**Visit note: contract fabricator of farm-implement frames**

They want an arc welding cell: a six-axis welding robot with a two-station H-frame positioner. They run it themselves on two shifts and pay for every repair. Their own fitters must reach motors, wearing parts and grease points with hand tools.

One operator loads at one place while the other part is welded.

**Needs**
- Robot: 10 kg payload, 2.0 m reach to the wrist centre.
- Each station: 500 kg with fixture, centre of mass up to 150 mm off its turning axis. One station may be full and the other empty.
- Weldments: 1.2 m long, 0.5 m wide, swinging within 1.1 m diameter.
- Stations change places within 5 s, about every three minutes.
- Turning axes 700 to 900 mm above the floor, for loading at waist height.
- Machines within 5.0 x 3.5 m of floor, fence outside; total mass under 2.2 t.
- Welding at 500 A, 100% duty, with a 120 mm² work lead. That current has ruined bearings in their present positioner.
- The torch hose package is 36 mm across. It must not catch on fixtures.
- Supply 200 V three-phase, 6 kW for the drives.
- Spatter, grinding dust, 5 to 40 °C.
- Robot safety to ISO 10218. The safety controller must know which station faces the robot, on two channels.

Controller, welding set, wire feeder, hose package, fence and fixtures come from others.

**Business**
We expect 150 cells a year. The price aim is about 90,000 euros for our part, so special tooling has to earn its place.

Our works cuts, folds, welds, machines, grinds, cuts gears, prints plastics and paints. Foundries, forges, moulders, extruders, spring makers, electronics houses and drive suppliers are all within reach.

**Design reasoning**

**What the loads ask**

- Turning a full station: 500 × 9.81 × 0.15 = 736 N m. The frame hangs below its axis and adds about 70 N m, so about 810 N m.
- One station full, the other empty: 500 × 9.81 × (0.845 + 0.15) = 4.9 kN m of tilt on the centre, with the load at its outermost.
- Arm stretched level, with estimated link masses: (19×0.35 + 15×0.85 + 13×1.45 + 2×1.88 + 10×2.1) × 9.81 ≈ 620 N m at the shoulder, and about 250 N m at the elbow. The wire feeder isn't counted; J2's remaining 180 N m would carry 23 kg at the elbow.

**Decisions**

1. **The stations swap about a vertical axis.** Two fixed stations would give the operator two loading places. A swap about a horizontal axis puts the stations level with the centre, which must then stand at least 550 + 550 = 1,100 mm high for full-size parts to pass each other and the floor; the limit is 900. An H on a vertical axis keeps both stations at 815 mm.

2. **The frame axes lie 845 mm from the centre.** The beam is 400 mm wide, so 645 mm remains for a 550 mm swing radius. A 1.2 m part then sweeps √(1,395² + 600²) = 1,520 mm. The robot stands 1,985 mm out and 280 mm to one side, and its floor plate clears that sweep by about 170 mm in plan.

3. **The robot stands on a 495 mm pedestal.** Bolted to the floor, its shoulder would lie 365 mm below the turning axes. On the pedestal it lies 130 mm above them, so the torch comes from above. The links are 150 mm out, 790 mm, a 200 mm offset and 1,070 mm. They reach 150 + 790 + √(1,070² + 200²) = 2,028 mm.

4. **The positioner is welded from standard sections.** A cast H would need patterns over 2 m long for 150 a year, against the price aim. The beam is a 400 x 12 mm square tube and the arms are 200 x 300 x 10 mm. The frames are 75 mm tube, 5 mm thick and 12 mm in the end rungs. With 4,900 N at mid-span and 150 mm off the axis, one rail takes 79%: 3,890 × 1.281 / 4 = 1,246 N m, or about 43 MPa, and it sags about 0.7 mm.

5. **One end of each frame is driven.** The other end runs in a self-aligning bearing whose outer ring floats 2 mm each way, so weld distortion loads the reducer less.

6. **Cycloidal reducers drive the six heavy axes.** They come sealed, with main bearings. J1 and E1 are hollow, with the motor beside the axis, so the cables rise through the middle. Continuous torque is motor × ratio × 0.85, limited by the reducer:

| Axis | Needed, N m | Rated / peak, N m |
|---|---|---|
| J1 | acceleration only | 700 / 1,900 |
| J2 | 620 | 800 / 2,000 |
| J3 | 250 | 400 / 1,000 |
| E2, E3 | 810 | 1,050 / 2,600 |
| E1 | 3,095 | 3,100 / 7,000 |

   For E1, about 2.25 t turns at a radius of roughly 0.9 m, or 1,820 kg m², and the arc screen adds 32. Two full loads with their centres 150 mm outward add 1,000 × (0.995² − 0.845²) = 276. Reaching 50°/s in 0.6 s then takes 3,095 N m. Brakes hold the loads: 12 × 161 = 1,930 N m on a frame, 8 × 153 = 1,220 N m on J2.

7. **The hose runs through the forearm and wrist.** Outside, it would catch on fixtures. A 40 mm insulated way through the forearm tubes leads to a hollow tool flange; about 230 mm of hose lies open before the wrist. The hollow wrist leaves no room for motors on its axes. The J5 and J6 motors lie in the forearm and drive through spur and hypoid gears. J5 gives 0.64 × 90 × 0.73 = 42 N m; 10 kg at 220 mm needs 22. J6 gives 26 N m and J4 75. The hypoid and bevel pairs are cut to our drawings.

8. **The arm's metals follow the load.** Base and turret are cast iron; the links from the upper arm to the wrist are mainly A356 aluminium. Reducer pilots centre the links and diamond pins clock them. Steel rings under the screw heads protect the aluminium hubs.

9. **Weld current gets one path of its own.** It goes through the frame, tail shaft, copper ring and brushes into the H, then through a second ring at E1 to the work lead. Two 25 mm bronze brushes share each ring: 500 / (2 × 487) = 0.5 A/mm². Laminate under the head faceplates, round the tail bearings and under the E1 brush holders bars the other ways. The torch adapter is laminate too.

10. **Motor and signal cables twist; only the weld current has rings.** E1 swings back and forth within ±180°, which 1,055 mm of free harness takes at 171°/m. J1 has 720 mm for ±170°, or 236°/m. At J2, ±130° is spread over 675 mm, or 193°/m, in greased sleeves inside swivelling conduits. The wrist leads unplug under the rear cover.

11. **Stops and station sensing.** J1 to J3 meet rubber buffers and then steel. E1 needs a full turn between its ends, so its dog swings aside at the post. Two inductive switches, each with two outputs, report the station.

12. **An arc screen turns with the H.** Only 1,690 mm lies between the two frame axes, and the beam with its duct hides nothing above 1,150 mm. A 2 mm steel sheet, folded at its upper and lower edges so that it doesn't flap, is welded between two 10 mm posts on the beam's ends. It closes the view from the duct up to 2,000 mm. A seam lies at most 815 + 550 = 1,365 mm high, so no eye below the sheet's top sees over it. Sideways the screen reaches 1,040 mm from the middle. An eye above the loaded frame's axis sees past it, to a seam at the part's end and the far side of its swing, only from 600 + 440 × (1,395 + 845) / 1,395 = about 1,300 mm off the middle. That spot lies just outside the parts' sweep, so the fence's wings must begin there; we give its supplier that line.

**How the pieces are made**

- Positioner and pedestal: laser- or flame-cut S235 plate and sawn sections, welded. Joint faces are machined after welding where they set alignment. Reducer seats are cast steel; tail housings and shafts are ductile iron.
- Base, turret, upper arm, elbow housing, forearm tubes and rear case: cored castings, so inside shapes need no deep milling.
- Front case and wrist housing: investment castings, then bored.
- Shoulder and elbow covers: moulded flame-retardant ABS. Forearm and rear covers, hub guards and the hose duct in the roll joint: printed PA12, without moulds.
- Spur gears and drive shaft: 16MnCr5, hobbed, case hardened and ground.
- Hub caps, tool and turntable flanges, wrist hub and cable tubes: turned.
- Bought: nine motors in six types, six reducers, gear pairs, bearings, seals, conduits, sockets, switches and torch. J1 and J2 share a motor, as do J5 and J6, and E2 and E3.

**Order of assembly**

1. Weld, machine and paint the positioner structures.
2. Build the E1 drive on its plate, with brushes and switches, and lower it into the drum. Add the beam.
3. Fit each arm with its drive or tail bearing, then the frames.
4. Join the base, J1 reducer and turret; set them on the pedestal. Add J2 and the upper arm.
5. Build the elbow with the first forearm tube on the bench, shim its hypoid pair and bolt it on.
6. Add the rest of the forearm, the wrist drives and the cable ways, then the wrist, whose two hypoid pairs are shimmed on the bench.
7. Lay the harnesses, close the split grommets, caps and covers, grease, and set the zeros. Last, lower the arc screen over the beam's duct.

For service, the E1 motor comes out through the drum hatch. The frame motors and tail brushes are behind screwed covers. The beam's duct opens once the arc screen, 50 kg on eight screws, is lifted off by the eyes in its posts.

**Check against the brief**

- Payload 10 kg: met on torque, with its centre up to 220 mm from the J5 axis.
- Reach 2.0 m: met, 2,028 mm.
- 500 kg at 150 mm: met on drive torque, 810 of 1,050 N m. The E1 reducer's tilting capacity at 4.9 kN m must be confirmed by its supplier.
- Weldment and swing: met; 1,380 mm between faceplates, and about 60 mm spare at the tightest place, the drum's top ring.
- Exchange in 5 s: 180 / 50 + 0.6 = 4.2 s calculated; to be tested.
- Axis height: met, 815 mm.
- Floor: met, about 4.2 x 3.1 m with the upper arm laid back level. The zones that we set in the controller keep the arm inside.
- Mass under 2.2 t: met, about 1.99 t, of which the arc screen is 50 kg.
- 500 A at 100% duty: path and insulation provided; heating to be tested. The weakest section is the 35 mm² braid on each brush, at 250 A or 7 A/mm²; its size must be confirmed by a heating sum before release.
- Hose 36 mm: met, 40 mm bore. Not catching on fixtures: to be tested, because of the open stretch before the wrist.
- 200 V: met. 6 kW: to be tested with the controller, since all motors together exceed it. We set it to stagger moves that would together pass 6 kW, and to slow any that would pass it alone; that may cost cycle time.
- Spatter, dust and temperature: to be tested.
- ISO 10218: to be assessed. Two-channel station signal: met. The arc screen hides the arc from an operator who stands at the loaded frame, up to about 1,300 mm off the middle; beyond that the fence's wings must do so. Light still passes under the beam and round the screen's ends, and is to be measured at the loading place.
- Two shifts: life not shown. The hours that reducers, hypoid pairs, bearings and brushes last must be worked out from the work cycle.
- Repairs with hand tools: screwed covers give access to motors, brushes and grease points; the reach to the E1 brushes is to be tested. A worn hypoid pair means opening and shimming the wrist.
- Price: not costed. Welded sections, shared motors and printed plastics serve it. Whether the casting patterns and the cover moulds pay at 150 cells a year is still to be reckoned.

Weak spots that stay open:
- The harness twists most per metre at J1, and at J2 and J3 hardest near the joint axes; all three need a life test.
- J4 to J6, E2 and E3 have no hard stops. Overtravel in the wrist could tear its leads or the hose, so the safety controller must limit these axes, or stops must be added; the ISO 10218 assessment has to settle which.
- J6's motor also turns when J5 moves, so both can't always run at full speed together; the controller must keep that motor within its speed.

design.py (build123d, millimetres) builds the pieces and their assembly, and ends with product, the parts list, where each made piece names the folder of its shop programs. Its other words: bodies: what moves as one, the first standing still; joins: how the copies of a body hold; joints: a tree, each at 0 in the pose drawn; stops: copies that meet at the end of a range; couples: gears, screws, belts and cables; order: each copy with the way it comes from, and how far; show: about six seconds of the product at work; stands: false if it is held, hung or bolted down; mounted: what a wall, door or bench holds; carries: the load of its use; yearly: how many are made in a year; spec: the ratings, loads, sizes and flows of such a product; drives: what moves each axis; tools: tool points with their payload; harnesses: wires and cables with their ends, holds and runs, cut to length; tolerances: datums, sizes and fits that matter, by piece. Part 1 of 7:

FILE: design.py
"""Arc welding cell: a six-axis, 2.0 m hollow-wrist arm on a pedestal, and a two-station H-frame positioner."""
import math
from collections import defaultdict
from dataclasses import dataclass, replace
from types import SimpleNamespace as Size

from build123d import *


# ---------------------------------------------------------------- axes and pose
# Each link of the robot has x forward (or along it), y to its left and z up.
ROBOT_AT = (1985, -280)  # from the swap axis E1
J2_AT = (150, 450)  # forward of J1, above the foot
UPPER_ARM, ELBOW_OFFSET, FOREARM, HAND = 790, 200, 1070, 100
STATION_X, STATION_Z = 845, 815  # frame axes E2 and E3
POSE = Size(j2_back=49.5, j4=27, j5=71, e1=4, e2=17)

# ---------------------------------------------------------------- shop standards
DRAFT, LEAD_IN, PILOT_PLAY, PRESS, MESH_GAP, DOWEL = 1.5, 0.5, 0.06, 0.04, 0.2, 5
CAST_STOCK, MOULD_DRAFT, TOOLING_HOLE = 2, 1, 8  # large pieces are screwed to the mill's table through tooling holes
EDGE_BREAK, RIM_BREAK = 0.5, 0.8  # where a hand meets a plate's cut edge or a casting's milled rim; small pieces are tumbled instead
PIN_FIT = 0.02  # a diamond pin's shank is p6
DOWEL_SLIP = 5.03  # reamed in the piece that slides onto the dowels
SHAFT_PLAY = 0.02  # in a gear's ground bore
NIP = 0.15  # a clamped bearing ring stands this far proud of its seat
SPOT_FACE = 2  # under a screw's head on a cored face
ZERO_MARK = Size(d=3, depth=1.5)  # a pair of drilled dots, one on each link, is in line at an axis's zero
PITCH = {3: 0.5, 4: 0.7, 5: 0.8, 6: 1, 8: 1.25, 10: 1.5, 12: 1.75, 16: 2}
CLEARANCE = {3: 3.4, 4: 4.5, 5: 5.5, 6: 6.6, 8: 9, 10: 11, 12: 13.5, 16: 17.5}
COUNTERBORE = {3: 6.2, 4: 7.8, 5: 9.5, 6: 11, 8: 14.5, 10: 18, 12: 20, 16: 26}
CAP_HEAD = {3: 5.5, 4: 7, 5: 8.5, 6: 10, 8: 13, 10: 16, 12: 18, 16: 24}  # ISO 4762
BUTTON_HEAD = {3: (5.7, 1.65), 4: (7.6, 2.2), 5: (9.5, 2.75), 6: (10.5, 3.3)}  # ISO 7380
KEY = {8: (2, 1), 9: (3, 1.4), 12: (4, 1.8), 16: (5, 2.3), 22: (6, 2.8), 35: (10, 3.3)}  # DIN 6885: width, depth in the hub

LOCK_NUT, WASHER = Size(d=6, flats=10, steel=5.2, height=7), (6.4, 12, 1.6)  # ISO 7040 and ISO 7089
LARGE_NUT, LARGE_WASHER = Size(d=10, flats=16, steel=8.4), (13, 24, 2.5)  # ISO 4032 and ISO 7089
# Cap screws are of class 12.9, button screws 10.9, and the large washers 300 HV.
EARTH_WASHER = {4: (9, 1), 6: (14, 1.5)}  # DIN 6796, pressed flat: outside, thickness
O_RING = Size(cord=2, squeeze=0.2, groove=1.35)  # squeeze and the groove's width as shares of the cord

# ---------------------------------------------------------------- bought drives
SHOULDER_MOTOR = Size(side=100, length=148, pilot=95, circle=115, screw=8, flange=12, bolt=25, shaft=16, reach=26, tap=5, rotor=56, kg=6.2)
ELBOW_MOTOR = Size(side=80, length=128, pilot=70, circle=90, screw=6, flange=9, bolt=20, shaft=12, reach=22, tap=4, rotor=44, kg=3.4)
ROLL_MOTOR = Size(side=60, length=120, pilot=50, circle=70, screw=5, flange=7, bolt=16, shaft=14, reach=14, flat=6, rotor=32, kg=1.6)
WRIST_MOTOR = Size(side=60, length=105, pilot=50, circle=70, screw=5, flange=7, bolt=16, shaft=8, reach=18, flat=3.5, rotor=28, kg=1.2)
FRAME_MOTOR = Size(side=130, length=215, pilot=110, circle=145, screw=8, flange=13, bolt=25, shaft=22, reach=30, tap=8, rotor=66, kg=11)
SWAP_MOTOR = Size(side=176, length=225, pilot=114.3, circle=200, screw=12, flange=18, bolt=35, shaft=35, reach=35, tap=6, rotor=90, kg=22)
MOTOR_PILOT_HEIGHT, MOTOR_STATOR, MOTOR_BRAKE = 3, 0.62, 0.8  # stator and brake end at these shares of the length
SMALL_SOCKET, ROUND_SOCKET = Size(high=14, long=20, deep=16), Size(high=34, long=30, deep=24)

# Cycloidal reducers: z runs from the output face toward the motor's face. case and out: count, circle, thread, length.
J1_GEAR = Size(od=240, body=196, length=66, flange=(22, 44), case=(12, 220, 8, 35), carrier=164, out=(9, 130, 12, 35), bore=56, sun=64,
               motor=SHOULDER_MOTOR, face=103, offset=80, pinion=30, draw=12, wheel_width=12, tube=48, bearing=(60, 78, 10), face_ring=100,
               ratio=135, kg=16)
J2_GEAR = Size(od=187, body=158, length=74, flange=(30, 52), case=(12, 173, 8, 35), carrier=130, out=(9, 92, 12, 35), bore=30, sun=24,
               motor=SHOULDER_MOTOR, face=103, offset=0, hub=30, draw=25, face_ring=50, ratio=153, kg=9.5)
J3_GEAR = Size(od=145, body=120, length=60, flange=(24, 42), case=(12, 132, 6, 30), carrier=94, out=(9, 72, 10, 30), bore=24, sun=20,
               motor=ELBOW_MOTOR, face=85, offset=0, hub=24, draw=20, face_ring=50, ratio=153, kg=5.2)
FRAME_GEAR = Size(od=244, body=204, length=80, flange=(18, 36), case=(12, 224, 10, 30), carrier=176, out=(8, 156, 12, 35), bore=36, sun=30,
                  motor=FRAME_MOTOR, face=113, offset=0, hub=38, draw=30, face_ring=50, ratio=161, kg=17.5)
SWAP_GEAR = Size(od=440, body=380, length=120, flange=(25, 85), case=(16, 410, 12, 140), carrier=320, out=(12, 200, 16, 160), bore=110, sun=100,
                 motor=SWAP_MOTOR, face=165, offset=140, pinion=56, draw=16, wheel_width=20, tube=70, bearing=(80, 100, 10), face_ring=130,
                 ratio=230, kg=80)
# An input gear has a blind, keyed bore; a screw of the length "draw" pulls its floor onto the shaft's end.
# A motor on a reducer's axis stands so far back that the teeth lie on a solid nose, beyond the shaft.
INPUT_FLOOR = 3
GROUP_PITCH = 28  # the J2 and J3 carriers' screws stand in threes over the posts, this many degrees apart
CARRIER_WAY = Size(d=6, level=13, angle=120)  # in an upright reducer: for air and grease, from behind the lip seal to the bore
GEAR_ROOM, SPIGOT_RING = 2, 6  # behind a reducer, in its pocket; from its flange to the O-ring on its spigot
# A diamond pin clocks each link of the arm to its reducer, whose pilot centres it
CARRIER_PIN = Size(d=8, sunk=10, proud=10, head=7.92, relieved=6.6, land=1.8)

# Bearings and lip seals: bore, outside, width
# The flat joints of the gear rooms, the motors' faces and the screws that go through into grease take a liquid sealant.
BEARING_FIT = 0.02  # N7 or m5, where only the fit holds a ring
J4_BEARING, J5_BEARING, J6_BEARING, TAIL_BEARING = (55, 120, 15), (45, 70, 10), (60, 76, 8), (70, 125, 31)
BEARING_30202, BEARING_30203, BEARING_6900 = (15, 35, 11.75), (17, 40, 13.25), (10, 22, 6)
NEEDLE_BEARING, THRUST_BEARING = (17, 25, 16), (17, 30, 4)
TUBE_SEAL, J4_SEAL, J5_SEAL, J6_SEAL, SWAP_SEAL = (48, 62, 8), (105, 122, 8), (50, 62, 5), (66, 72, 4), (70, 85, 8)
J4_REAR_SEAL, J6_REAR_SEAL, SHAFT_SEAL = (55, 70, 8), (45, 52, 4), (12, 19, 3)
WAVE_WASHER = Size(bore=16, od=21.8, t=0.25, fitted=1, drawn=1.2)  # takes up the drive shaft's end float

# Spur gears
ROLL_PINION, ROLL_WHEEL = Size(module=0.6, teeth=20), Size(module=0.6, teeth=80, bore=9, hub=16)
WRIST_PINION, WRIST_WHEEL = Size(module=0.5, teeth=24), Size(module=0.5, teeth=72, bore=8, hub=13)
SHAFT_PINION, SHAFT_WHEEL = Size(module=0.5, teeth=18), Size(module=0.5, teeth=36, bore=8, hub=13)
PINION = Size(start=4, screw=11, teeth=26, end=35.5, edge=0.2)  # along the motor's shaft, from its face
# A pinion's cup sits on its motor's shaft, and goes in through a hole in the motor plate
ROLL_CUP = Size(bore=ROLL_MOTOR.shaft, bore_to=ROLL_MOTOR.reach + 0.5, hub=20, neck=17, hole=22)
WRIST_CUP = Size(bore=WRIST_MOTOR.shaft, bore_to=WRIST_MOTOR.reach + 0.5, hub=15, neck=20, hole=17)
WHEEL = Size(width=8, length=13, seat=(-18, -5), thread=(-17.5, -28))  # its seat and its nut's thread, along the hypoid pinion
BACKLASH = 0.04
# Hypoid sets: the pinion's head, and the stations along it from the mouth of its bore. Two tapered roller bearings stand face to face on its collar.
# At peak torque the front one carries 9.5 kN (J4) or 5.6 kN (J5), of a static rating of 18.6 and 14.6 kN.
J4_HYPOID = Size(ratio=20, head=15.6, bearing=BEARING_30203, shim=28, span=53, tip=87, teeth=20, way=22, wheel=ROLL_WHEEL)
J5_HYPOID = Size(ratio=15, head=11.6, bearing=BEARING_30202, shim=25, span=44, tip=76, teeth=13, way=16, wheel=WRIST_WHEEL)
J6_HYPOID = Size(ratio=15, head=10.6, bearing=BEARING_30202, shim=25, span=44, tip=88, teeth=13, way=16, wheel=WRIST_WHEEL)
# Shims are picked at assembly, and drawn at their middle size: one behind each gear sets the mesh, one under each retainer the preload.
SHIM, RING_SHIM, PRELOAD = 0.3, 0.5, 0.03
# J6 cross shaft: levels along the wrist hub, and the spline (ISO 14, 6 x 13 x 16) and slotted nut for its ring gear
CROSS = Size(cone=-2, hub_end=27.5, web=31.5, ring_end=46, end=54.5, circle=38, dowels=36, dowel_depth=8)
SPLINE, SHAFT_NUT = Size(count=6, root=13, tip=16, width=3.5), Size(d=12, pitch=1, od=21, height=7.6)
BEVEL_RATIO = 1.25
BEVEL_BORE = 54  # ground to H7; the ring's fit on the tool flange carries J6's torque, and holds the bearing's inner ring
BEVEL_SEAT = BEVEL_BORE + 2 * PRESS

# ---------------------------------------------------------------- pedestal and robot
PEDESTAL = Size(height=495, plate=20, floor=(585, 485), anchors=(495, 395), anchor_d=22, top=400, spare=330, spare_d=18, corner=30, column=250,
                wall=10, edge=25)
BASE = Size(foot=296, foot_t=24, seat=22, waist=124, bolts=250, top=209, deck=185, wall=12, rear=-116, cable_at=(-42, 152), cable_d=32,
            foot_tooling=[(x, y) for x in (-100, 100) for y in (-136, 136)], deck_tooling=[(12, -71), (12, 71)], spot_face=26,
            dowels=[(136, 100), (-136, -100)], dowel=10, slip=10.05, dowel_depth=15,
            plan=[(118, -80, 20), (118, 80, 20), (22, 122, 60), (-116, 116, 28), (-116, -116, 28), (22, -122, 60)])
J1_Z = 205  # the J1 reducer's output face
HAND_HOLE = Size(size=(96, 112), corner=20, z=106, cover=(128, 140), t=2, screws=(114, 116))  # in the base's front, for the J1 loop
# Grease goes right through each upright reducer: J1 has a drain below it, E1 a vent above it
GREASE_WAY = Size(plug=10, d=8.5)
J1_DRAIN, SWAP_VENT = Size(sump=96, depth=2, at=(16, -38), z=195), Size(at=(46, 0), z=50)
BOX = Size(length=104, y=(-82, -2), z=(104, 200), wall=8, flange=8, ear=14, corner=11, lid=2, sockets=(131, 173), board_at=(-171, 152), heads=5.5,
           panel=(72, 1))  # the eight-sided panel in its back: across the flats, depth
TURRET = Size(d=240, deck=30, motor_seat=(51, 24), tooling=[(56, -94), (56, 94)], lobe=(56, 136), hub=196, neck=[(52, 290, 14), (104, 272, 14)],
              side=16, motor_boss=108, chamber=140, roof=290, pinion_d=35, lug=(-146, -100, 272, 298), lug_y=(-85, 30), clip_at=(-28, -84),
              pointer=(40, 12, -54))  # over the J2 reducer: width, height, end
J1_ZERO = Size(at=(-109, -72), d=6, depth=12)  # a pin drops through the turret's lug into the base at zero
CABLE_BRACKET = Size(path=[(-60, 0), (-32, 0), (-32, 104), (30, 104)], width=58, t=3, screws=[(-50, -18), (-50, 18)])
SHROUD = Size(od=55, wall=2, gap=0.5)  # welded under the bracket; it encloses the twisting cores, and closes the J1 tube against spatter
SHOULDER_COVER = Size(wall=3, open_y=19, side=182, front=209, floor=310, low=517, high=547, ramp=(85, 27), back=-79, round=7,
                      notch=[(169, 0, 0), (160, 138, 10), (-60, 138, 10), (-69, 0, 0)],  # its sides lean for the mould's shut-off
                      rear=[(-82, 182), (-128, 132), (-130, 0)], ears=[(226, 430), (226, 470)], foot=(-94, 8), ear=18)
# Pairs are for the J2 and the J3 hub; flank: x, half width, blend; lugs: inner and outer radius, half angle, direction
ARM = Size(face=-72, pad=-68, output=-74, back=-154, hub_back=-122, wall=8, edge=10, floors=(-92, -89), mouths=(116, 92), pads=(150, 110),
           hubs=(86, 68), flank=[(245, 53, 300), (610, 46, 300)], slope=(76, 190, 600, 728), core_holes=(280, 520), core_hole=50,
           lugs=[(100, 116, 26, 0), (80, 96, 22, 180)], lug_top=-58)
WASHER_RING = 5  # steel, let into each hub's floor under the heads of the reducer's screws
# A guard in each hub covers the screws' heads, and leads the harness between them through a round eye into the arm
GUARD = Size(wall=2, skirt=1.2, rim=6, floor=1, eye=18, play=0.6, edge=1.5)
# gearbox and hollow: x from, x to, z from, z to; boss: x, diameter, top
ELBOW = Size(hub=146, side=54, pocket=110, pad=(-36, 62), pad_holes=[(x, y) for x in (-20, 30) for y in (-5, 42)], pad_top=74,
             gearbox=(60, 196, 50, 88), gearbox_back=-46, neck=(104, 182), rear=101, front=203, barrel=156, nose=136, taper=172,
             chamber=116, shoulder=(156, 170), throat=94, boss=(130, 54, 285), pinion_at=(136, 22), motor_at=(160, 4), gear_roof=83,
             cable_at=(86, 26), cable_d=22, web=[(20, -40, 20), (84, 10, 10), (84, 70, 10), (20, 50, 10)], web_y=(-28, 4),
             hollow=(116, 170, 68, 118), hollow_floor=-16, pointer=(130, 81, -55))  # pointer over the J3 reducer: direction, radius, end
ROLL_PLATE = Size(x=(98, 194), y=(-40, 53), t=12, screws=[(105, -32), (105, 46), (187, 45), (160, -33)])
ELBOW_COVER = Size(wall=3, half=56, front=76, face=144, step=122, step_face=100, round=9, root=2, ears=[(-46, -46), (10, -64), (-10, 64)], ear=14)
REAR_COVER = Size(wall=3, depth=34, r=76, chin=(-34, 48, 91), circle=134, round=8, gland=(84, 240), toes=116, slot=14, bush=6)
TUBE = Size(d=108, wall=6, seams=(-658, -436), root_bore=52, bore=66, pilot=92, pilot_length=3, flange=12, end=20, mouth=72, circles=(65, 78, 82),
            land=98, seam_screws=(26, 76, 120, 160), case_screws=(0, 52, 100, 180, -100, -52), dowels=[(39, 0), (-33, 27.5)], dowel_depth=10,
            spot_face=16, scallop=17, scallops=74)
ROOT_DOWEL = Size(d=6, sunk=TUBE.dowel_depth, proud=30, head=5.98, relieved=5, land=2, slip=6.03, at=(0, TUBE.circles[0] / 2))
# The torch's hose package runs in plastic from the rear cover to the rear case: through a duct that stands still in the J4 bore, and on through
# a guide that turns with the forearm. The wrist motors' leads have bores of their own in the duct, and then wind round the guide
GUIDE = Size(od=44, bore=40, seat=44.2, flare=(43, 4), leads_at=(-16.7, -29), leads_d=18)
# Levels from the seal plate's back; rise: of the hose's bore above the axis; lanes: radius and angular pitch of the leads' three bores
J4_DUCT = Size(od=50.6, wall=1.2, rise=4, snout=44, collar=48, mouth=-35, bell=3, flange=66, t=3, circle=84, channel=22, comb=8, grip=12, exit=115, nose=145,
               end=160, lanes=(20.6, 20), leads={-1: 4.2, 0: 5.2, 1: 4.2})
SEAM_LINER = Size(bore=62, lap=(3, 8))  # past the flanges and the screws' heads at the forearm's first seam
LEAD_GROMMET = Size(bore=14, tail=16.4, circle=8)
REAR_CASE = Size(front=-147, flange=15, half=55, wall=6, inner=-26, parting=-30, rim=-94, outer=-118, tunnel_end=-213, boss=(-392, 22),
                 flat=(-274, -222, -18, 18),
                 windows=[(-101, -34, -40, 42), (-113, -87, -29, -3)], pad=-35,
                 slot=(-418, -372, -40, -14), tie_at=(-350, -33), cover_wall=2.5, cover_screws=[(-429, 30), (-429, -30), (-172, 47), (-172, -47)])
JOINT_FACE = -135  # between the motor plate and the front case
CASE_SCREWS = [(-35, 47), (-35, -47), (-109, 47), (-109, -47), (-70, -47), (-50, 47)]
CASE_DOWELS = [(-50, -47), (-70, 47)]
J5_PINION_AT, J6_PINION_AT = (-88, 22), (-91, -16)  # y, z in the forearm
SHAFT_ANGLE, J6_MOTOR_ANGLE = 22, 20  # of the lines of centres of the front spur pairs
GEAR_BLOCK = Size(face=-302, length=47, outer=-98, half=31, foot=(-41, 9), room=41, throat=19.5, tie_at=(-284, -6), screws=[(-290, -33), (-268, -33)],
                  dowels=[(-279, -33), (-263, 34)], dowel=4, slip=4.03, dowel_depth=6)
FRONT_CASE = Size(flange=10, inner=-53, outer=-102, parting=-89, nose=102, chamber=86, bearing=-59, gear_floor=-102, cover_circle=94, clamp_circle=78,
                  pad=(-112, -76, -12, 20), pad_top=-47)
WRIST = Size(disc=86, face=-25, floor=-28.5, back=-44, chamber=61, circle=73, barrel=92, rear=14, room=(71, 22), front=68, tube=46, nose_circle=82,
             pilot=87, pilot_length=3)
FLANGE = Size(bore=48, throat=40, circle=57, pin=4, pin_depth=7)
TORCH = Size(adapter=30, pilot=3, mount=75, mount_d=74, circle=62, nut=(125, 155), neck=290, neck_d=18, bend=20, nozzle=78, tip=95)
GLAND = Size(hole=25, od=50, length=14, floor=3, wall=4, barb=0.4, swivel=46, float=0.5)
CONDUIT = Size(od=42.5, bore=36, bend=55, groove=(4, 8), shoulder=(-210, -196), elbow=(-217, -165))  # NW36; how far out its two corners lie
BASE_BUNDLE, ARM_BUNDLE, ELBOW_BUNDLE, SWAP_BUNDLE, WORK_LEAD = 15.6, 12.2, 9.2, 10.6, 21  # across the harness at each grommet
BOARD = Size(size=(70, 66), holes=(61, 57), t=1.6, stand=6)
ENCODER_PORTS = [(x, y) for y in (0.5, -13) for x in (-17, -4, 9)]  # on the board
CELL_HOLDER = Size(plus=(26, 15.4), pegs=[(23.25, 9.4), (-23.25, 21.4)], peg_d=2.65)  # Keystone 2460, for an AA cell
# Flange sockets; rings: how many contacts, on what circle. The arm's power is shell 24 of MIL-DTL-83723; the positioner's are shells 32
# and 22 of MIL-DTL-5015. All four differ in size, so that no cable fits another's socket.
SOCKET = Size(t=3, back=10, front=14)
SIGNAL_SOCKET = Size(name="Signal", flange=38, screws=30, body=28, thread=26, pitch=1, rings=[(12, 14), (6, 7), (1, 0)])
SWAP_SOCKET = Size(name="Positioner signal", flange=41, screws=31.8, body=31, thread=34.9, pitch=25.4 / 18, rings=[(12, 20), (6, 10), (1, 0)])
ARM_SOCKET = Size(name="Arm power", flange=43, screws=35, body=33.5, thread=38.1, pitch=25.4 / 18, rings=[(21, 29), (15, 21), (9, 13), (3, 5)])
POSITIONER_SOCKET = Size(name="Positioner power", flange=57, screws=44.5, body=47.5, thread=50.8, pitch=25.4 / 18, rings=[(14, 36), (8, 19), (1, 0)])

# End stops: a buffer is met about a degree past each end of the range, and then steel
BUFFER = Size(d=10, sunk=5, proud=3)
J1_DOG = Size(side=20, face=130, z=(222, 305), screws=(266, 292))  # keyed into the end of the turret's motor lobe
J1_STOP = Size(face=-122, t=25, half=45, tongue=9, levels=(160, 200, 218, 244), screws=[(-30, 180), (30, 180)], buffer=(-139, 233))
# Sectors about their axes; foot: the corners of what reaches out to the screws; buffer: its radius and level
J2_STOP = Size(about=J2_AT, direction=-120, half=21, radii=(82, 118), face=-55, t=15, foot=[(58, 317, 6), (112, 317, 6)],
               screws=[(74, 331), (98, 331)], buffer=(108, -63))
J3_STOP = Size(about=(0, 0), direction=37.5, half=27, radii=(76, 98), face=-45, t=25, foot=[(111, 68, 12), (106, 88, 12)],
               screws=[(76, 59), (97, 75)], buffer=(88, -63))

# Turned pieces, as (diameter, z) round their section
SHOULDER_CAP = [(146, 0), (146, 4), (120, 4), (70, 14), (25, 14), (25, 10), (66, 10), (110, 1), (110, -3), (115.8, -3), (115.8, 0)]
ELBOW_CAP = [(116, 0), (116, 4), (94, 4), (64, 14), (25, 14), (25, 10), (60, 10), (86, 1), (86, -3), (91.8, -3), (91.8, 0)]
CAP_CIRCLES = (133, 105)
SEAL_PLATE = [(116 + 2 * PRESS, 0), (116 + 2 * PRESS, 5.5), (115.6, 6.5), (115.6, 11), (J4_REAR_SEAL[1], 11), (J4_REAR_SEAL[1], 3), (57, 3),
              (57, 0)]
CONE_END = CROSS.cone + BEARING_30203[2]
WRIST_HUB = [(61 - PILOT_PLAY, CROSS.cone), (61 - PILOT_PLAY, 0), (86, 0), (86, 8), (50, 8), (50, 15), (45, 15), (45, CROSS.hub_end),
             (NEEDLE_BEARING[1] - BEARING_FIT, CROSS.hub_end), (NEEDLE_BEARING[1] - BEARING_FIT, 12.5), (34, 12.5), (34, CONE_END),
             (BEARING_30203[1], CONE_END), (BEARING_30203[1], CROSS.cone)]
WRIST_NOSE = [(92, 0.5 - WRIST.pilot_length), (92, 28), (72, 28), (72, 23), (70, 23), (70, 8), (76, 8), (76, NIP), (WRIST.pilot, NIP),
              (WRIST.pilot, 0.5 - WRIST.pilot_length)]
TOOL_FLANGE = [(43, -86), (J6_REAR_SEAL[0], -83.5), (J6_REAR_SEAL[0], -77.5), (53.4, -77.5), (BEVEL_SEAT, -76), (BEVEL_SEAT, NIP - 32), (60, NIP - 32),
               (60, -24), (66, -24), (66, 0), (FLANGE.bore, 0), (FLANGE.bore, -68), (FLANGE.throat, -75), (FLANGE.throat, -86)]
TORCH_ADAPTER = [(82, -3), (82, TORCH.adapter), (FLANGE.throat, TORCH.adapter), (FLANGE.throat, 0), (66 + PILOT_PLAY, 0), (66 + PILOT_PLAY, -3)]
J1_TUBE, J4_TUBE = Size(od=48, bore=42, length=122, seat=20), Size(od=55, bore=TUBE.root_bore, length=67, seat=19, pilot=4)
SWAP_TUBE = Size(od=70, bore=60, length=270, seat=40)

# ---------------------------------------------------------------- positioner
FLOOR_PLATE = Size(d=1020, t=25, circle=845, hole=24, count=8)
DRUM = Size(d=508, wall=12, top=422)
HATCH = Size(half=140, z=(32, 325), lap=(3, 18), angle=79, t=3, screws=37.5)  # the E1 motor is let down 45 and comes out through it
RIB = Size(t=15, foot=390, head=345, toe=30, angles=(43, 67.5, 112.5, 157.5))  # to each side of the hatch; above its toe
TOP_RING = Size(d=715, t=23)
REDUCER_PLATE = Size(d=610, t=30, circle=560)
SWAP_Z = 470  # the swap reducer's output face
MOTOR_FLANGE = Size(d=438, chamber=240, roof=145, pinion_d=64, sink=16, tooling=[(205, 0), (0, 205), (-205, 0), (0, -205)])
PANEL = Size(x=(-262, -237), half=85, z=(40, 290), window=(-60, 60, 58, 190), sockets=[(-58, 245), (-2, 245)], work_lead=(54, 245), work_lead_d=32,
             board_at=(-170, 0))
TURNTABLE = [(110 - PILOT_PLAY, -6), (110 - PILOT_PLAY, 0), (290, 0), (290, 100), (130 - PILOT_PLAY, 100), (130 - PILOT_PLAY, 108), (62, 108),
             (62, 34), (70, 34), (70, -6)]
SADDLE = Size(d=560, width=436, z=570, t=30, bore=130, screws=[(x, y) for x in (-150, 150) for y in (-190, -65, 65, 190)])
SOLE = Size(width=400, length=1320, t=15)
BEAM = Size(side=400, wall=12, corner=24, length=2040, end=10, hatch=240, grommet=40, cable_d=100, end_hole=180)
ROUND_COVER = Size(d=228, t=4, circle=213, panel=198, recess=1)
DUCT = Size(width=296, height=135, lip=24, t=2, bend=2, pitch=320, screws=7, inset=3)  # inset: from the beam's ends, clear of the screen's posts
# The arc screen's top is measured from the beam's top; its posts' foot and screws from the beam's middle
SCREEN = Size(top=985, gap=2, t=2, bend=2, fold=50, post=(120, 10), foot=130, eye=20, screws=[(x, y) for x in (-45, 45) for y in (148, 178)])
ARM_FLANGE = Size(width=300, height=400, t=20, corner=12, screws=[(y, z) for y in (-127, 127) for z in (-177, -60, 60, 177)],
                  dowels=[(0, -177), (0, 177)], dowel=10)
SIDE_ARM = Size(width=200, height=300, wall=10, corner=15, inner=750, tip=1065, cap=10, motor_window=(230, 210), tail_window=(200, 210),
                small_window=(84, 160),
                tooling=[(x, z) for x in (-44, 44) for z in (-126, 126)])
DRIVE_COVER = Size(x=(-180, 123), depth=143, chamfer=80, half=117, t=2, bend=2, rim=(6, 16), rim_t=3)
ACCESS = Size(large=(240, 260), small=(128, 255), small_x=-463, t=3, margin=12, rows=(5, 3), panel=(84, 180), recess=1)
FACEPLATE = Size(y=690, t=20, head=(205, 125), tail=(345, 160), corner=36, tail_circle=214, slot=(90, 18, 46), bore=60,
                 tooling=[(-110, -112), (110, -112)])
FRAME = Size(length=1356, width=585, tube=75, wall=5, corner=8, top=-50, rung=311, end_wall=12, end_corner=14, skim=1)
FIXTURE = Size(screws=(-200, -100, 100, 200), dowel=12)  # M12 threads and a pin hole in the top of each end rung
SHELF = Size(width=345, depth=135, t=20, corner=40, screws=(-135, -45, 45, 135), dowel=10)
SEAT = Size(floor=46, back=62, face=FRAME_GEAR.face - FRAME_GEAR.flange[1], boss=176)
REDUCER_SEAT = [(280, 0), (280, 4), (250, 4), (250, SEAT.back), (SEAT.boss, SEAT.back), (SEAT.boss, SEAT.face), (FRAME_MOTOR.pilot, SEAT.face),
                (FRAME_MOTOR.pilot, SEAT.face - 4), (100, SEAT.face - 4), (100, SEAT.floor), (FRAME_GEAR.body, SEAT.floor), (FRAME_GEAR.body, LEAD_IN),
                (FRAME_GEAR.body + 2 * LEAD_IN, 0)]  # behind its rim
TAIL_HOUSING = [(292, -20), (292, 0), (230 - 2 * PILOT_PLAY, 0), (230 - 2 * PILOT_PLAY, 30), (110, 30), (110, 24), (133, 24), (133, -18), (244, -18),
                (244, -34), (252, -34), (252, -20)]
# The tail bearing's outer ring floats 2 mm each way in this insulating sleeve, whose bore closes by 0.08 as it is pressed in
TAIL_SLEEVE = [(133 + 2 * PRESS, -18), (133 + 2 * PRESS, 24), (112, 24), (112, 21), (TAIL_BEARING[1] + 0.1, 21), (TAIL_BEARING[1] + 0.1, -18)]
TAIL_SHAFT = [(60 - PILOT_PLAY, -8), (60 - PILOT_PLAY, 0), (240, 0), (240, 20), (82, 20), (82, 28), (70 + BEARING_FIT, 28), (70 + BEARING_FIT, 59),
              (70, 60),
              (70, 114), (40, 114), (40, -8)]
TAIL = Size(hole=230, circle=272, bearing=28)
SEAT_HOLE = REDUCER_SEAT[2][0] + 0.2
RETURN_RING = Size(od=90, bore=69.9, length=30, gap=12)
BRUSH = Size(d=25, length=32, height=27, tail=12, wear=6, spring=(24, 2.2, 24, 38))  # spring: outside, wire, fitted and free length
HOLDER = Size(r=(48, 110), width=50, height=50, screws=[(70, -18.5), (98, 18.5)], terminal=58, swap_angles=(148, 212))
HOLDER_PAD = Size(end=140, t=25, screws=[(128, -15), (128, 15)], sink=10)
RETURN_LINK = Size(t=6, width=28, pad=11, end=-150)
HEAD_INSULATOR = Size(d=184, floor=3, rim=4)
INSULATING_BUSH = Size(bore=12.2, od=16, collar=24, t=3, seat=11, counterbore=28, cap=2, squeeze=0.6)  # seat: from the reducer's face
BRAID = Size(width=24, t=2, bend=6, screw=84, end=10)
# A station switch is on only while the flag stands before it
SWITCH = Size(r=(188, 238), width=18, height=10, screws=[(211, 0), (229, 0)], angles=(110, 290), lead_at=(224, 56), lead_hole=10, lead=3.5)
FLAG = Size(d=12, length=60, gap=2, level=10)
# E1 turns a full circle, so the dog that meets its stop post swings aside until a heel bears on the turntable flange
SWAP_DOG = Size(direction=84, radius=185, t=25, hub=32, finger=(65, 12), heel=(45, 10), swing=40, pivot=36, spigot=8, play=0.5, collar=(50, 6))
SWAP_POST = Size(radius=245, flange=(100, 15), body=(56, 65), pin=(32, 83), sleeve=40, circle=78)


# ================================================================ sketch and feature helpers
ADD, CUT, KEEP = Mode.ADD, Mode.SUBTRACT, Mode.INTERSECT
CENTRE = [(0, 0)]


def point(axis, level, spot=(0, 0)):
    """The point at that level along an axis; spot gives the other two coordinates, in the order x, y, z."""
    coordinates = list(spot)
    coordinates.insert("XYZ".index(axis[-1]), level)
    return Vector(*coordinates)


def on(way, level, spot=(0, 0), turn=0):
    """A place whose z points that way ("+X" to "-Z"), turned about it."""
    across = (0, 1, 0) if way[-1] == "X" else (1, 0, 0)
    return Plane(point(way, level, spot), across, point(way, -1 if way[0] == "-" else 1)).location * Rot(0, 0, turn)


def polar(radius, angle, about=(0, 0)):
    return about[0] + radius * math.cos(math.radians(angle)), about[1] + radius * math.sin(math.radians(angle))


def circle_of(count, d, start=0.0, about=(0, 0)):
    return [polar(d / 2, start + 360 * k / count, about) for k in range(count)]


def facing(axis, level, spot, angle):
    """A place whose z lies square to an axis, at that angle round it."""
    return Plane(point(axis, level, spot), point(axis, 1), point(axis, 0, polar(1, angle))).location


def corners_of(width, height, about=(0, 0)):
    return [(about[0] + i * width / 2, about[1] + j * height / 2) for i, j in ((1, -1), (1, 1), (-1, 1), (-1, -1))]


def oblong(u0, u1, v0, v1, r):
    """A rectangle with round corners, as an outline: circles (u, v, r), anticlockwise, that tangents join."""
    return [(u1 - r, v0 + r, r), (u1 - r, v1 - r, r), (u0 + r, v1 - r, r), (u0 + r, v0 + r, r)]


def centred(width, height, r, about=(0, 0)):
    return oblong(about[0] - width / 2, about[0] + width / 2, about[1] - height / 2, about[1] + height / 2, r)


def rounded(corners):
    """The outline of an anticlockwise polygon (u, v, corner radius). Hollow corners get a negative radius."""
    circles = []
    for k, (u, v, r) in enumerate(corners):
        here = Vector(u, v)
        back, ahead = ((Vector(*corners[i % len(corners)][:2]) - here).normalized() for i in (k - 1, k + 1))
        centre = here + (back + ahead).normalized() * (r / math.sin(math.acos(back.dot(ahead)) / 2))
        circles.append((centre.X, centre.Y, math.copysign(r, ahead.cross(back).Z)))
    return circles


def sketch(axis, level, outline, inset=0.0):
    """The face inside an outline, square to an axis."""
    circles = [(u, v, r - inset) for u, v, r in outline]
    if len(circles) == 1:
        return Face(Wire.make_circle(circles[0][2], Plane(on(axis, level, circles[0][:2], 45))))
    pairs = list(zip(circles, circles[1:] + circles[:1]))
    normals = [math.degrees(math.atan2(b[1] - a[1], b[0] - a[0]) - math.acos((a[2] - b[2]) / math.dist(a[:2], b[:2]))) for a, b in pairs]
    rim = lambda c, angle: point(axis, level, polar(c[2], angle, c[:2]))
    edges = []
    for k, (a, b) in enumerate(pairs):
        sweep_angle = (normals[k] - normals[k - 1]) % 360 - 360 * (a[2] < 0)
        if abs(a[2]) > 1e-6:
            edges.append(Edge.make_three_point_arc(*(rim(a, normals[k - 1] + sweep_angle * f) for f in (0, 0.5, 1))))
        edges.append(Edge.make_line(rim(a, normals[k]), rim(b, normals[k])))
    return Face(Wire(edges))


def prism(axis, outline, start, end, mode=ADD):
    extrude(sketch(axis, start, outline), amount=abs(end - start), dir=point(axis, end - start).normalized(), mode=mode)


def dressed_plate(outline, start, end, both=True):
    """A piece's first feature: a plate along z, with its outline's edges broken on both faces, or on the upper one."""
    prism("Z", outline, start, end)
    levels = edges().group_by(Axis.Z)
    chamfer(levels[-1] + levels[0] if both else levels[-1], EDGE_BREAK)


def rod(axis, d, start, end, spots=CENTRE, mode=ADD):
    with Locations(*[on(axis, (start + end) / 2, spot, 30) for spot in spots]):
        Cylinder(d / 2, abs(end - start), mode=mode)


def bore(axis, d, start, end, spots=CENTRE):
    rod(axis, d, start, end, spots, CUT)


def seat(axis, d, mouth, floor, spot=(0, 0)):
    """A bore with a lead-in at its mouth."""
    bore(axis, d, mouth, floor, [spot])
    with Locations(on(("+" if floor > mouth else "-") + axis, mouth, spot, 30)):
        Cone(d / 2 + LEAD_IN, d / 2, LEAD_IN, align=(Align.CENTER, Align.CENTER, Align.MIN), mode=CUT)


def break_rim(way, level, rim):
    """Chamfers the round rim of a casting's milled face, which looks that way."""
    *spot, r = rim[0]
    vee = [(2 * (r + out * RIM_BREAK), up * RIM_BREAK) for out, up in ((-1.5, 0.5), (0.5, -1.5), (2.5, 0.5))]
    turned(vee, 0, on(way, level, spot, 10), CUT)


def drafted_rim(d, rise, spot=(0, 0)):
    """The outline of a round boss, that far from the parting."""
    return [(*spot, d / 2 - abs(rise) * math.tan(math.radians(DRAFT)))]


def drafted(axis, outline, parting, *ends, edge=0, draft=DRAFT, mode=ADD):
    """A cast body that narrows from the parting to each end, where its edge is rounded."""
    levels = sorted({parting, *ends})
    solid = Solid.make_loft([sketch(axis, h, outline, abs(h - parting) * math.tan(math.radians(draft))).outer_wire() for h in levels], ruled=True)
    if edge:
        along = point(axis, 1)
        solid = solid.fillet(edge, [e for e in solid.edges() if any(abs(e.center().dot(along) - h) < 1e-4 for h in ends)])
    add(solid, mode=mode)


def blend(casting, radius, where=lambda middle: True):
    """Rounds a casting's inside corners; "where" picks them by their middles."""
    normals = defaultdict(list)
    for face in casting.faces():
        for edge in face.edges().filter_by(lambda e: e.length > 0.001 and where(e @ 0.5)):
            normals[edge].append(face.normal_at(edge @ 0.5))
    sharp = {edge: (pair[0] - pair[-1]).normalized() * 0.2 for edge, pair in normals.items() if pair[0].dot(pair[-1]) < 0.95}
    metal = casting.solid()
    fillet([edge for edge, step in sharp.items() if metal.is_inside(edge @ 0.5 + step) and metal.is_inside(edge @ 0.5 - step)], radius)


def broken(profile, edge=LEAD_IN):
    """A turned section with its square outside corners chamfered."""
    points, result = [Vector(d / 2, z) for d, z in profile], []
    sense = sum(a.cross(b).Z for a, b in zip(points, points[1:] + points[:1]))
    for k, here in enumerate(points):
        back, ahead = points[k - 1] - here, points[(k + 1) % len(points)] - here
        outside = abs(back.dot(ahead)) < 1e-6 and ahead.cross(back).Z * sense > 0
        square = edge and outside and here.X > 0 and min(back.length, ahead.length) > 2.2 * edge
        result += [here + back.normalized() * edge, here + ahead.normalized() * edge] if square else [here]
    return [(2 * p.X, p.Y) for p in result]


def turned(profile, edge=LEAD_IN, place=Location(), mode=ADD):
    """Revolves a section, given as (diameter, z), about the z of a place."""
    plane = Plane(place)
    section_face = Face(Wire.make_polygon([plane.from_local_coords((d / 2, 0, z)) for d, z in broken(profile, edge)]))
    revolve(section_face, Axis(plane.origin, plane.z_dir), mode=mode)


def sleeve(inside, outside, start, end):
    return [(outside, start), (outside, end), (inside, end), (inside, start)]


def key(d, start, end, mode=ADD):
    """A parallel key on a shaft along z, or its keyway."""
    width, depth = KEY[d]
    prism("Z", oblong(0, d / 2 + depth - 0.2 * (mode == ADD), -width / 2, width / 2, 0), start, end, mode)


def pitch_radius(gear):
    return gear.module * gear.teeth / 2


def tip_diameter(gear):
    return gear.module * (gear.teeth + 2) - 0.1


def cut_teeth(gear, start, end):
    """Cuts a 20 degree involute gear along z; a tooth stands on +x."""
    pitch, step = pitch_radius(gear), 360 / gear.teeth
    base, root, tip = pitch * math.cos(math.radians(20)), pitch - 1.2 * gear.module, pitch + 1.05 * gear.module
    involute = lambda r: math.tan(math.acos(min(base / r, 1))) - math.acos(min(base / r, 1))
    half_tooth = lambda r: math.degrees(math.pi / 2 / gear.teeth - BACKLASH / 2 / pitch + involute(pitch) - involute(r))
    flank = lambda k, side, r: point("Z", start, polar(r, k * step + side * half_tooth(r)))
    foot, edges = max(base, root), []
    for k in range(gear.teeth):
        for side in (-1, 1):
            edges.append(Edge.make_three_point_arc(*(flank(k, side, r) for r in (foot, (foot + tip) / 2, tip))))
            if foot > root:
                edges.append(Edge.make_line(flank(k, side, root), flank(k, side, foot)))
        edges += [Edge.make_line(flank(k, -1, tip), flank(k, 1, tip)), Edge.make_line(flank(k, 1, root), flank(k + 1, -1, root))]
    gaps = Face(Wire.make_circle(tip + 1, Plane.XY.offset(start)), [Wire(edges)])
    extrude(gaps, amount=end - start, dir=(0, 0, 1), mode=CUT)


def strip(path, t, bend):
    """The outline of a bent strip's edge; the metal lies left of the path."""
    points = [Vector(*p) for p in path]
    ways = [(b - a).normalized() for a, b in zip(points, points[1:])]
    right, left = [], []
    for here, before, after in zip(points, ways[:1] + ways, ways + ways[-1:]):
        turn = before.cross(after).Z
        across = here + Vector(0, 0, 1).cross(before + after) * (t / (1 + before.dot(after)))
        right.append((here.X, here.Y, bend + t * (turn > 0) if abs(turn) > 1e-6 else 0))
        left.append((across.X, across.Y, bend + t * (turn < 0) if abs(turn) > 1e-6 else 0))
    return rounded(right + left[::-1])


@dataclass(frozen=True)
class Screws:
    """The screws of one joint. Each place lies where the thread begins, with z toward the head."""
    places: list
    d: int
    grip: float
    length: int
    head: str = "Cap"
    locked: bool = False

    def moved(self, place):
        return replace(self, places=[place * p for p in self.places])

    def seen_from(self, place):
        return self.moved(place.inverse())

    @property
    def depth(self):
        return math.ceil(self.length - self.grip + 1.5 * PITCH[self.d])

    @property
    def threads(self):
        return [{"male": False, "d": self.d, "pitch": PITCH[self.d], "from": list(p.position), "to": list((p * Pos(0, 0, -self.depth)).position)}
                for p in self.places]


def screws(way, level, spots, d, grip, length, head="Cap"):
    return Screws([on(way, level, spot) for spot in spots], d, grip, length, head)


def holes_at(joint, d, start, end):
    with Locations(*[p * Pos(0, 0, (start + end) / 2) for p in joint.places]):
        Cylinder(d / 2, end - start, mode=CUT)


def clearance_holes(joint, sink=0):
    holes_at(joint, CLEARANCE[joint.d], 0, joint.grip)
    if sink:
        holes_at(joint, COUNTERBORE[joint.d], joint.grip, joint.grip + sink)


def tapped_holes(joint, through=0):
    """Blind holes are drilled two and a half pitches past the thread."""
    holes_at(joint, joint.d, -(through or joint.depth), 0)
    if not through:
        holes_at(joint, round(joint.d - PITCH[joint.d], 1), -joint.depth - 2.5 * PITCH[joint.d], 0)


def drilled(place, d, depth):
    turned([(0, 1), (d, 1), (d, -depth), (0, -depth - 0.3 * d)], 0, place, CUT)


def zero_mark(name):
    for place in ZERO_MARKS[name]:
        drilled(place, ZERO_MARK.d, ZERO_MARK.depth)


# ================================================================ where the units sit in their links
def motor_screws(motor):
    return screws("-Z", 0, circle_of(4, motor.circle, 45), motor.screw, motor.flange, motor.bolt)


def case_screws(gear):
    count, circle, d, length = gear.case
    return screws("-Z", gear.flange[1], circle_of(count, circle, 180 / count), d, gear.flange[1] - gear.flange[0], length)


def output_screws(gear, grip):
    count, circle, d, length = gear.out
    grouped = [spot for k in (-1, 0, 1) for spot in circle_of(3, circle, 60 + k * GROUP_PITCH)]
    return screws("-Z", 0, grouped if gear in (J2_GEAR, J3_GEAR) else circle_of(count, circle, 180 / count), d, grip, length)


def input_screw(gear):
    """In the motor's coordinates. Its head is sunk in an offset pinion; else it lies on the nose, just past the planet gears."""
    grip = INPUT_FLOOR if gear.offset else round(gear.face - reducer_layout(gear).planets) + 1 - gear.motor.reach
    return replace(screws("+Z", gear.motor.reach, CENTRE, gear.motor.tap, grip, gear.draw), locked=True)


def carrier_pin(gear, about=(0, 0), angle=0):
    return polar(gear.out[1] / 2, angle, about)


def socket_screws(socket):
    return screws("+Z", 0, corners_of(socket.screws, socket.screws), 3, SOCKET.t, 8, "Button")


def socket_hole(socket):
    return socket.body + 0.5


def sector_buffers(stop):
    radius, level = stop.buffer
    return [facing("Y", level, polar(radius, stop.direction + side * stop.half, stop.about), stop.direction + side * (stop.half + 90))
            for side in (-1, 1)]


def centre_levels(gear):
    """Where the bearing of a hollow reducer's centre gear begins, and the tube's seal behind it."""
    start = gear.length + gear.wheel_width + 4
    return start, start + gear.bearing[2]


def ports(way, level, spots, d=6):
    """Tapped holes through which a gear room is filled or drained."""
    return screws(way, level, spots, d, 0, d)


def grease_way(port, way, mouth):
    """Two drillings that meet, each as its place and depth: one in from the port, one from a face in the gear room."""
    plug = port.places[0]
    return [(plug, plug.position.X - way.at[0]), (on("+Z" if mouth > way.z else "-Z", mouth, way.at), abs(mouth - way.z) + 1)]


def base_front(z):
    return BASE.plan[0][0] - z * math.tan(math.radians(DRAFT))


def centres(pinion, wheel):
    return pitch_radius(pinion) + pitch_radius(wheel)


# base and turret
J1_AT = on("+Z", J1_Z)
TURRET_FOOT, TURRET_PAD = J1_Z + J1_GEAR.flange[1], J1_Z + J1_GEAR.face
J1_BEARING_Z, J1_SEAL_Z = (J1_Z + z for z in centre_levels(J1_GEAR))
J1_MOTOR_AT = on("-Z", TURRET_PAD, (0, J1_GEAR.offset), 180)
J2_GEAR_AT = on("+Y", ARM.output, J2_AT)
UPRIGHT, J2_MOTOR_FACE = (ARM.output + J2_GEAR.flange[1], TURRET.side), ARM.output + J2_GEAR.face
J2_MOTOR_AT = on("-Y", J2_MOTOR_FACE, J2_AT, 180)
FOOT_SCREWS = screws("+Z", 0, corners_of(BASE.bolts, BASE.bolts), 16, BASE.seat, 40)
J1_OUTPUT = output_screws(J1_GEAR, J1_Z - BASE.deck)
J1_WASHERS_AT = [on("+Z", BASE.deck, tuple(place.position)[:2]) for place in J1_OUTPUT.places]
HAND_HOLE_AT = Pos(base_front(HAND_HOLE.z), 0, HAND_HOLE.z) * Rot(0, -DRAFT, 0) * on("+X", 0)
HAND_HOLE_SCREWS = screws("+Z", 0, corners_of(*HAND_HOLE.screws), 6, HAND_HOLE.t, 12, "Button")
J1_DRAIN_PORT = ports("+X", round(base_front(J1_DRAIN.z) + 0.2, 1), [(J1_DRAIN.at[1], J1_DRAIN.z)], GREASE_WAY.plug)
J1_DRAIN_WAY = grease_way(J1_DRAIN_PORT, J1_DRAIN, J1_Z - J1_DRAIN.depth)
BOX_END = BASE.rear - BOX.length
BOX_LID_END = BASE.rear - BOX.flange - BOX.heads
BOX_SCREWS = screws("-X", BASE.rear, [(y, z) for y in (BOX.y[0] - 7, BOX.y[1] + 7) for z in (BOX.z[0] + 12, BOX.z[1] - 26)], 5, BOX.flange, 16)
BOX_LID_SCREWS = screws("-Y", BOX.y[0], [(x, z) for x in (BOX_END + 5.5, BOX_LID_END - 5.5) for z in (BOX.z[0] + 4.5, BOX.z[1] - 4.5)], 3, BOX.lid, 8,
                        "Button")
BOX_SOCKETS = [(socket, on("-X", BOX_END, (BASE.cable_at[0] - 10, z))) for socket, z in zip((SIGNAL_SOCKET, ARM_SOCKET), BOX.sockets)]
BOX_EARTH = screws("-Z", BOX.z[0], [(-160, -66)], LOCK_NUT.d, 0, 20, "Button")
LUG = 0.8  # an earth wire's ring
BOX_BOARD_AT = on("-Y", BOX.y[1] - BOX.wall, BOX.board_at)
BOARD_STUDS = screws("+Z", 0, corners_of(*BOARD.holes), 3, 0, 4)
BOARD_SCREWS = screws("+Z", BOARD.stand, corners_of(*BOARD.holes), 3, BOARD.t, 6, "Button")
TIE_SCREW = screws("+Z", 0, CENTRE, 4, 3, 10, "Button")

BRACKET_AT, CLIP_AT = on("+Z", TURRET_PAD), on("+Z", TURRET_PAD, TURRET.clip_at, -90)
BRACKET_SCREWS = screws("+Z", 0, CABLE_BRACKET.screws, 4, CABLE_BRACKET.t, 10, "Button")
CLIP_SCREWS = screws("+Z", 0, [(0, -GLAND.od / 2 - 6), (0, GLAND.od / 2 + 6)], 4, 3, 10, "Button")
SHOULDER_EAR_SCREWS = screws("+Y", UPRIGHT[1], SHOULDER_COVER.ears, 4, 6, 12, "Button")
SHOULDER_FOOT_SCREW = screws("+Z", TURRET_PAD, [SHOULDER_COVER.foot], 4, 4, 10, "Button")
J1_PORTS = ports("+Z", TURRET_PAD, [(-38, -42), (15, -58)])
J2_PORTS = ports("+Y", UPRIGHT[1], [(J2_AT[0] + 20, J2_AT[1] - 67), (J2_AT[0] - 64, J2_AT[1] + 28)])
J1_DOG_SCREWS = screws("+Y", J1_DOG.face, [(0, z) for z in J1_DOG.screws], 10, J1_DOG.side, 35)
J1_STOP_SCREWS, J2_STOP_SCREWS, J3_STOP_SCREWS = (screws("-Y", stop.face, stop.screws, d, stop.t, stop.t + 20)
                                                  for stop, d in ((J1_STOP, 12), (J2_STOP, 12), (J3_STOP, 10)))
J1_BUFFERS = [on("-X", -J1_STOP.tongue, J1_STOP.buffer), on("+X", J1_STOP.tongue, J1_STOP.buffer)]
J2_BUFFERS, J3_BUFFERS = sector_buffers(J2_STOP), sector_buffers(J3_STOP)

# upper arm
HUBS = [(0, 0), (UPPER_ARM, 0)]
J2_OUTPUT, J3_OUTPUT = (output_screws(gear, ARM.output - floor) for gear, floor in zip((J2_GEAR, J3_GEAR), ARM.floors))
ARM_WAYS = (0, 180)  # from each hub into the arm
ARM_OUTPUTS = [on("+Y", ARM.output, hub, way) for hub, way in zip(HUBS, ARM_WAYS)]
ARM_PINS = [carrier_pin(gear, hub, way) for gear, hub, way in zip((J2_GEAR, J3_GEAR), HUBS, ARM_WAYS)]
GUARDS_AT = [on("-Y", floor, hub, way) for floor, hub, way in zip(ARM.floors, HUBS, ARM_WAYS)]
CAPS_AT = [on("-Y", ARM.hub_back, hub) for hub in HUBS]
CAP_SCREWS = [screws("+Z", 0, circle_of(4, circle, 45), 4, 4, 10, "Button") for circle in CAP_CIRCLES]
ARM_TIE_LEVEL = ARM.face - 2 * ARM.wall
ARM_TIES = [on("-Y", ARM_TIE_LEVEL, (x, 0)) for x in ARM.core_holes]
ARM_EARTH = screws("-Y", ARM_TIE_LEVEL, [(ARM.core_holes[0], 14.5)], 4, LUG + EARTH_WASHER[4][1], 10, "Earth")

# elbow
J4_SPOT = (0, ELBOW_OFFSET)
J3_GEAR_AT = on("+Y", ARM.output)
ELBOW_BACK, ELBOW_MOTOR_FACE = ARM.output + J3_GEAR.flange[1], ARM.output + J3_GEAR.face
J3_MOTOR_AT = on("-Y", ELBOW_MOTOR_FACE)
J4_MOTOR_AT = on("+Z", ELBOW.gearbox[2] - ROLL_PLATE.t, ELBOW.motor_at, 180)
J4_PINION_PLACE = on("+Z", ELBOW.gear_roof, ELBOW.pinion_at)
J4_BEARING_AT = on("+X", ELBOW.shoulder[1], J4_SPOT)
J4_OUTER_SCREWS = screws("+Z", 0, circle_of(8, 105, 22.5), 5, J4_BEARING[2], 25)
J4_INNER_SCREWS = screws("-Z", J4_BEARING[2], circle_of(16, TUBE.circles[0], 90)[1:], 5, 30, 45)
ROLL_RETAINER = Size(side=48, screws=corners_of(36, 36, ELBOW.pinion_at))
ROLL_ROOM = [(*ELBOW.motor_at, 13), *[(*spot, 9) for spot in ROLL_RETAINER.screws[1:]]]
ROLL_PLATE_SCREWS = screws("-Z", ELBOW.gearbox[2], ROLL_PLATE.screws, 5, ROLL_PLATE.t, 20)
ROLL_PLATE_DOWELS = [(120, -32), (174, 46)]
RETAINER_T, CLAMP_T = 6, 5
ROLL_RETAINER_SCREWS = screws("-Z", ELBOW.gear_roof, ROLL_RETAINER.screws, 5, RETAINER_T, 16, "Button")
FEEDER_HOLES = screws("+Z", ELBOW.pad_top, ELBOW.pad_holes, 8, 0, 10)
J3_PORTS = [ports(way, -ELBOW.hub / 2 - 1, [spot]) for way, spot in (("-X", (-12, 0)), ("-Z", (0, -12)))]
GREASE_SPOT = (ELBOW.pinion_at[0] + 10, ELBOW_OFFSET - 32)
J4_INLET, J4_OUTLET = ports("+Y", ELBOW.barrel / 2 - 4, [GREASE_SPOT]), ports("-Y", -ELBOW.barrel / 2, [(GREASE_SPOT[0], ELBOW_OFFSET)])
GREASE_WAYS = [(J4_INLET, 30), *[(port, 18) for port in J3_PORTS]]  # drilled on to this depth
ELBOW_COVER_SCREWS = screws("+Y", ELBOW.side, ELBOW_COVER.ears, 4, 4, 10, "Button")
REAR_COVER_SCREWS = screws("-X", ELBOW.rear, circle_of(4, REAR_COVER.circle, 0, J4_SPOT), 4, 4, 10)
REAR_GLAND_AT = on("-Y", -REAR_COVER.r - 3, REAR_COVER.gland)
SEAL_PLATE_AT = on("+X", ELBOW.rear, J4_SPOT)
SEAL_PLATE_TIES = [on("-Z", 0, polar(42, angle), 90 - angle) for angle in (0, 210)]  # the wrist motors' leads, and those of J3 and J4
J4_DUCT_EARS, HOSE_SPOT = circle_of(3, J4_DUCT.circle, 45), (0, ELBOW_OFFSET + J4_DUCT.rise)
J4_LANES = {lane: polar(J4_DUCT.lanes[0], J4_DUCT.lanes[1] * lane - 90) for lane in J4_DUCT.leads}
GROMMET_LANES = {lane: polar(LEAD_GROMMET.circle / 2, 120 * lane - 120) for lane in J4_DUCT.leads}
J4_DUCT_SCREWS = screws("-Z", 0, J4_DUCT_EARS, 4, J4_DUCT.t, 10, "Button")
# Each conduit is latched at both ends; one lies on the joint's axis, in the ring of a swivel gland on the upper arm's cap.
SWIVEL_FLOOR = ARM.hub_back - SHOULDER_CAP[4][1] - GLAND.floor - GLAND.float
SHOULDER_CONDUIT, ELBOW_CONDUIT = ([point("Y", SWIVEL_FLOOR, axis), point("Y", corners[0], axis), point("Y", corners[1], spot),
                                    point("Y", floor, spot)]
                                   for axis, corners, spot, floor in ((J2_AT, CONDUIT.shoulder, (TURRET.clip_at[0], TURRET_PAD + GLAND.od / 2),
                                                                       TURRET.clip_at[1] + 2),
                                                                      ((0, 0), CONDUIT.elbow, REAR_COVER.gland,
                                                                       REAR_GLAND_AT.position.Y - GLAND.floor)))

# forearm: its origin is the wrist centre
TUBE_START = ELBOW.shoulder[1] + J4_BEARING[2] - FOREARM
J4_RING_AT = on("+X", ELBOW.shoulder[1] - FOREARM)
SEAM_ANGLES = [side * angle for angle in TUBE.seam_screws for side in (1, -1)]
SCALLOPS = [polar(TUBE.scallops / 2, angle) for angle in SEAM_ANGLES]  # in the extension's mouth, for the spot facer and the key
EXTENSION_SCREWS = screws("+X", TUBE.seams[0], [polar(TUBE.circles[1] / 2, angle) for angle in SEAM_ANGLES], 6, TUBE.flange - SPOT_FACE, 25)
REAR_CASE_SCREWS = screws("+X", TUBE.seams[1], [polar(TUBE.circles[2] / 2, angle) for angle in TUBE.case_screws], 6, TUBE.flange - SPOT_FACE, 25)
SHAFT_AT = polar(centres(SHAFT_PINION, WRIST_WHEEL), SHAFT_ANGLE, J5_PINION_AT)
J5_MOTOR_SPOT = polar(centres(WRIST_PINION, SHAFT_WHEEL), -90, SHAFT_AT)
J6_MOTOR_SPOT = polar(centres(WRIST_PINION, WRIST_WHEEL), J6_MOTOR_ANGLE, J6_PINION_AT)
J5_MOTOR_AT = on("+X", GEAR_BLOCK.face, J5_MOTOR_SPOT, -90)
J6_MOTOR_AT = on("+X", REAR_CASE.front, J6_MOTOR_SPOT, 180)
SHAFT_BEARINGS = (GEAR_BLOCK.face + GEAR_BLOCK.room, JOINT_FACE - BEARING_6900[2])
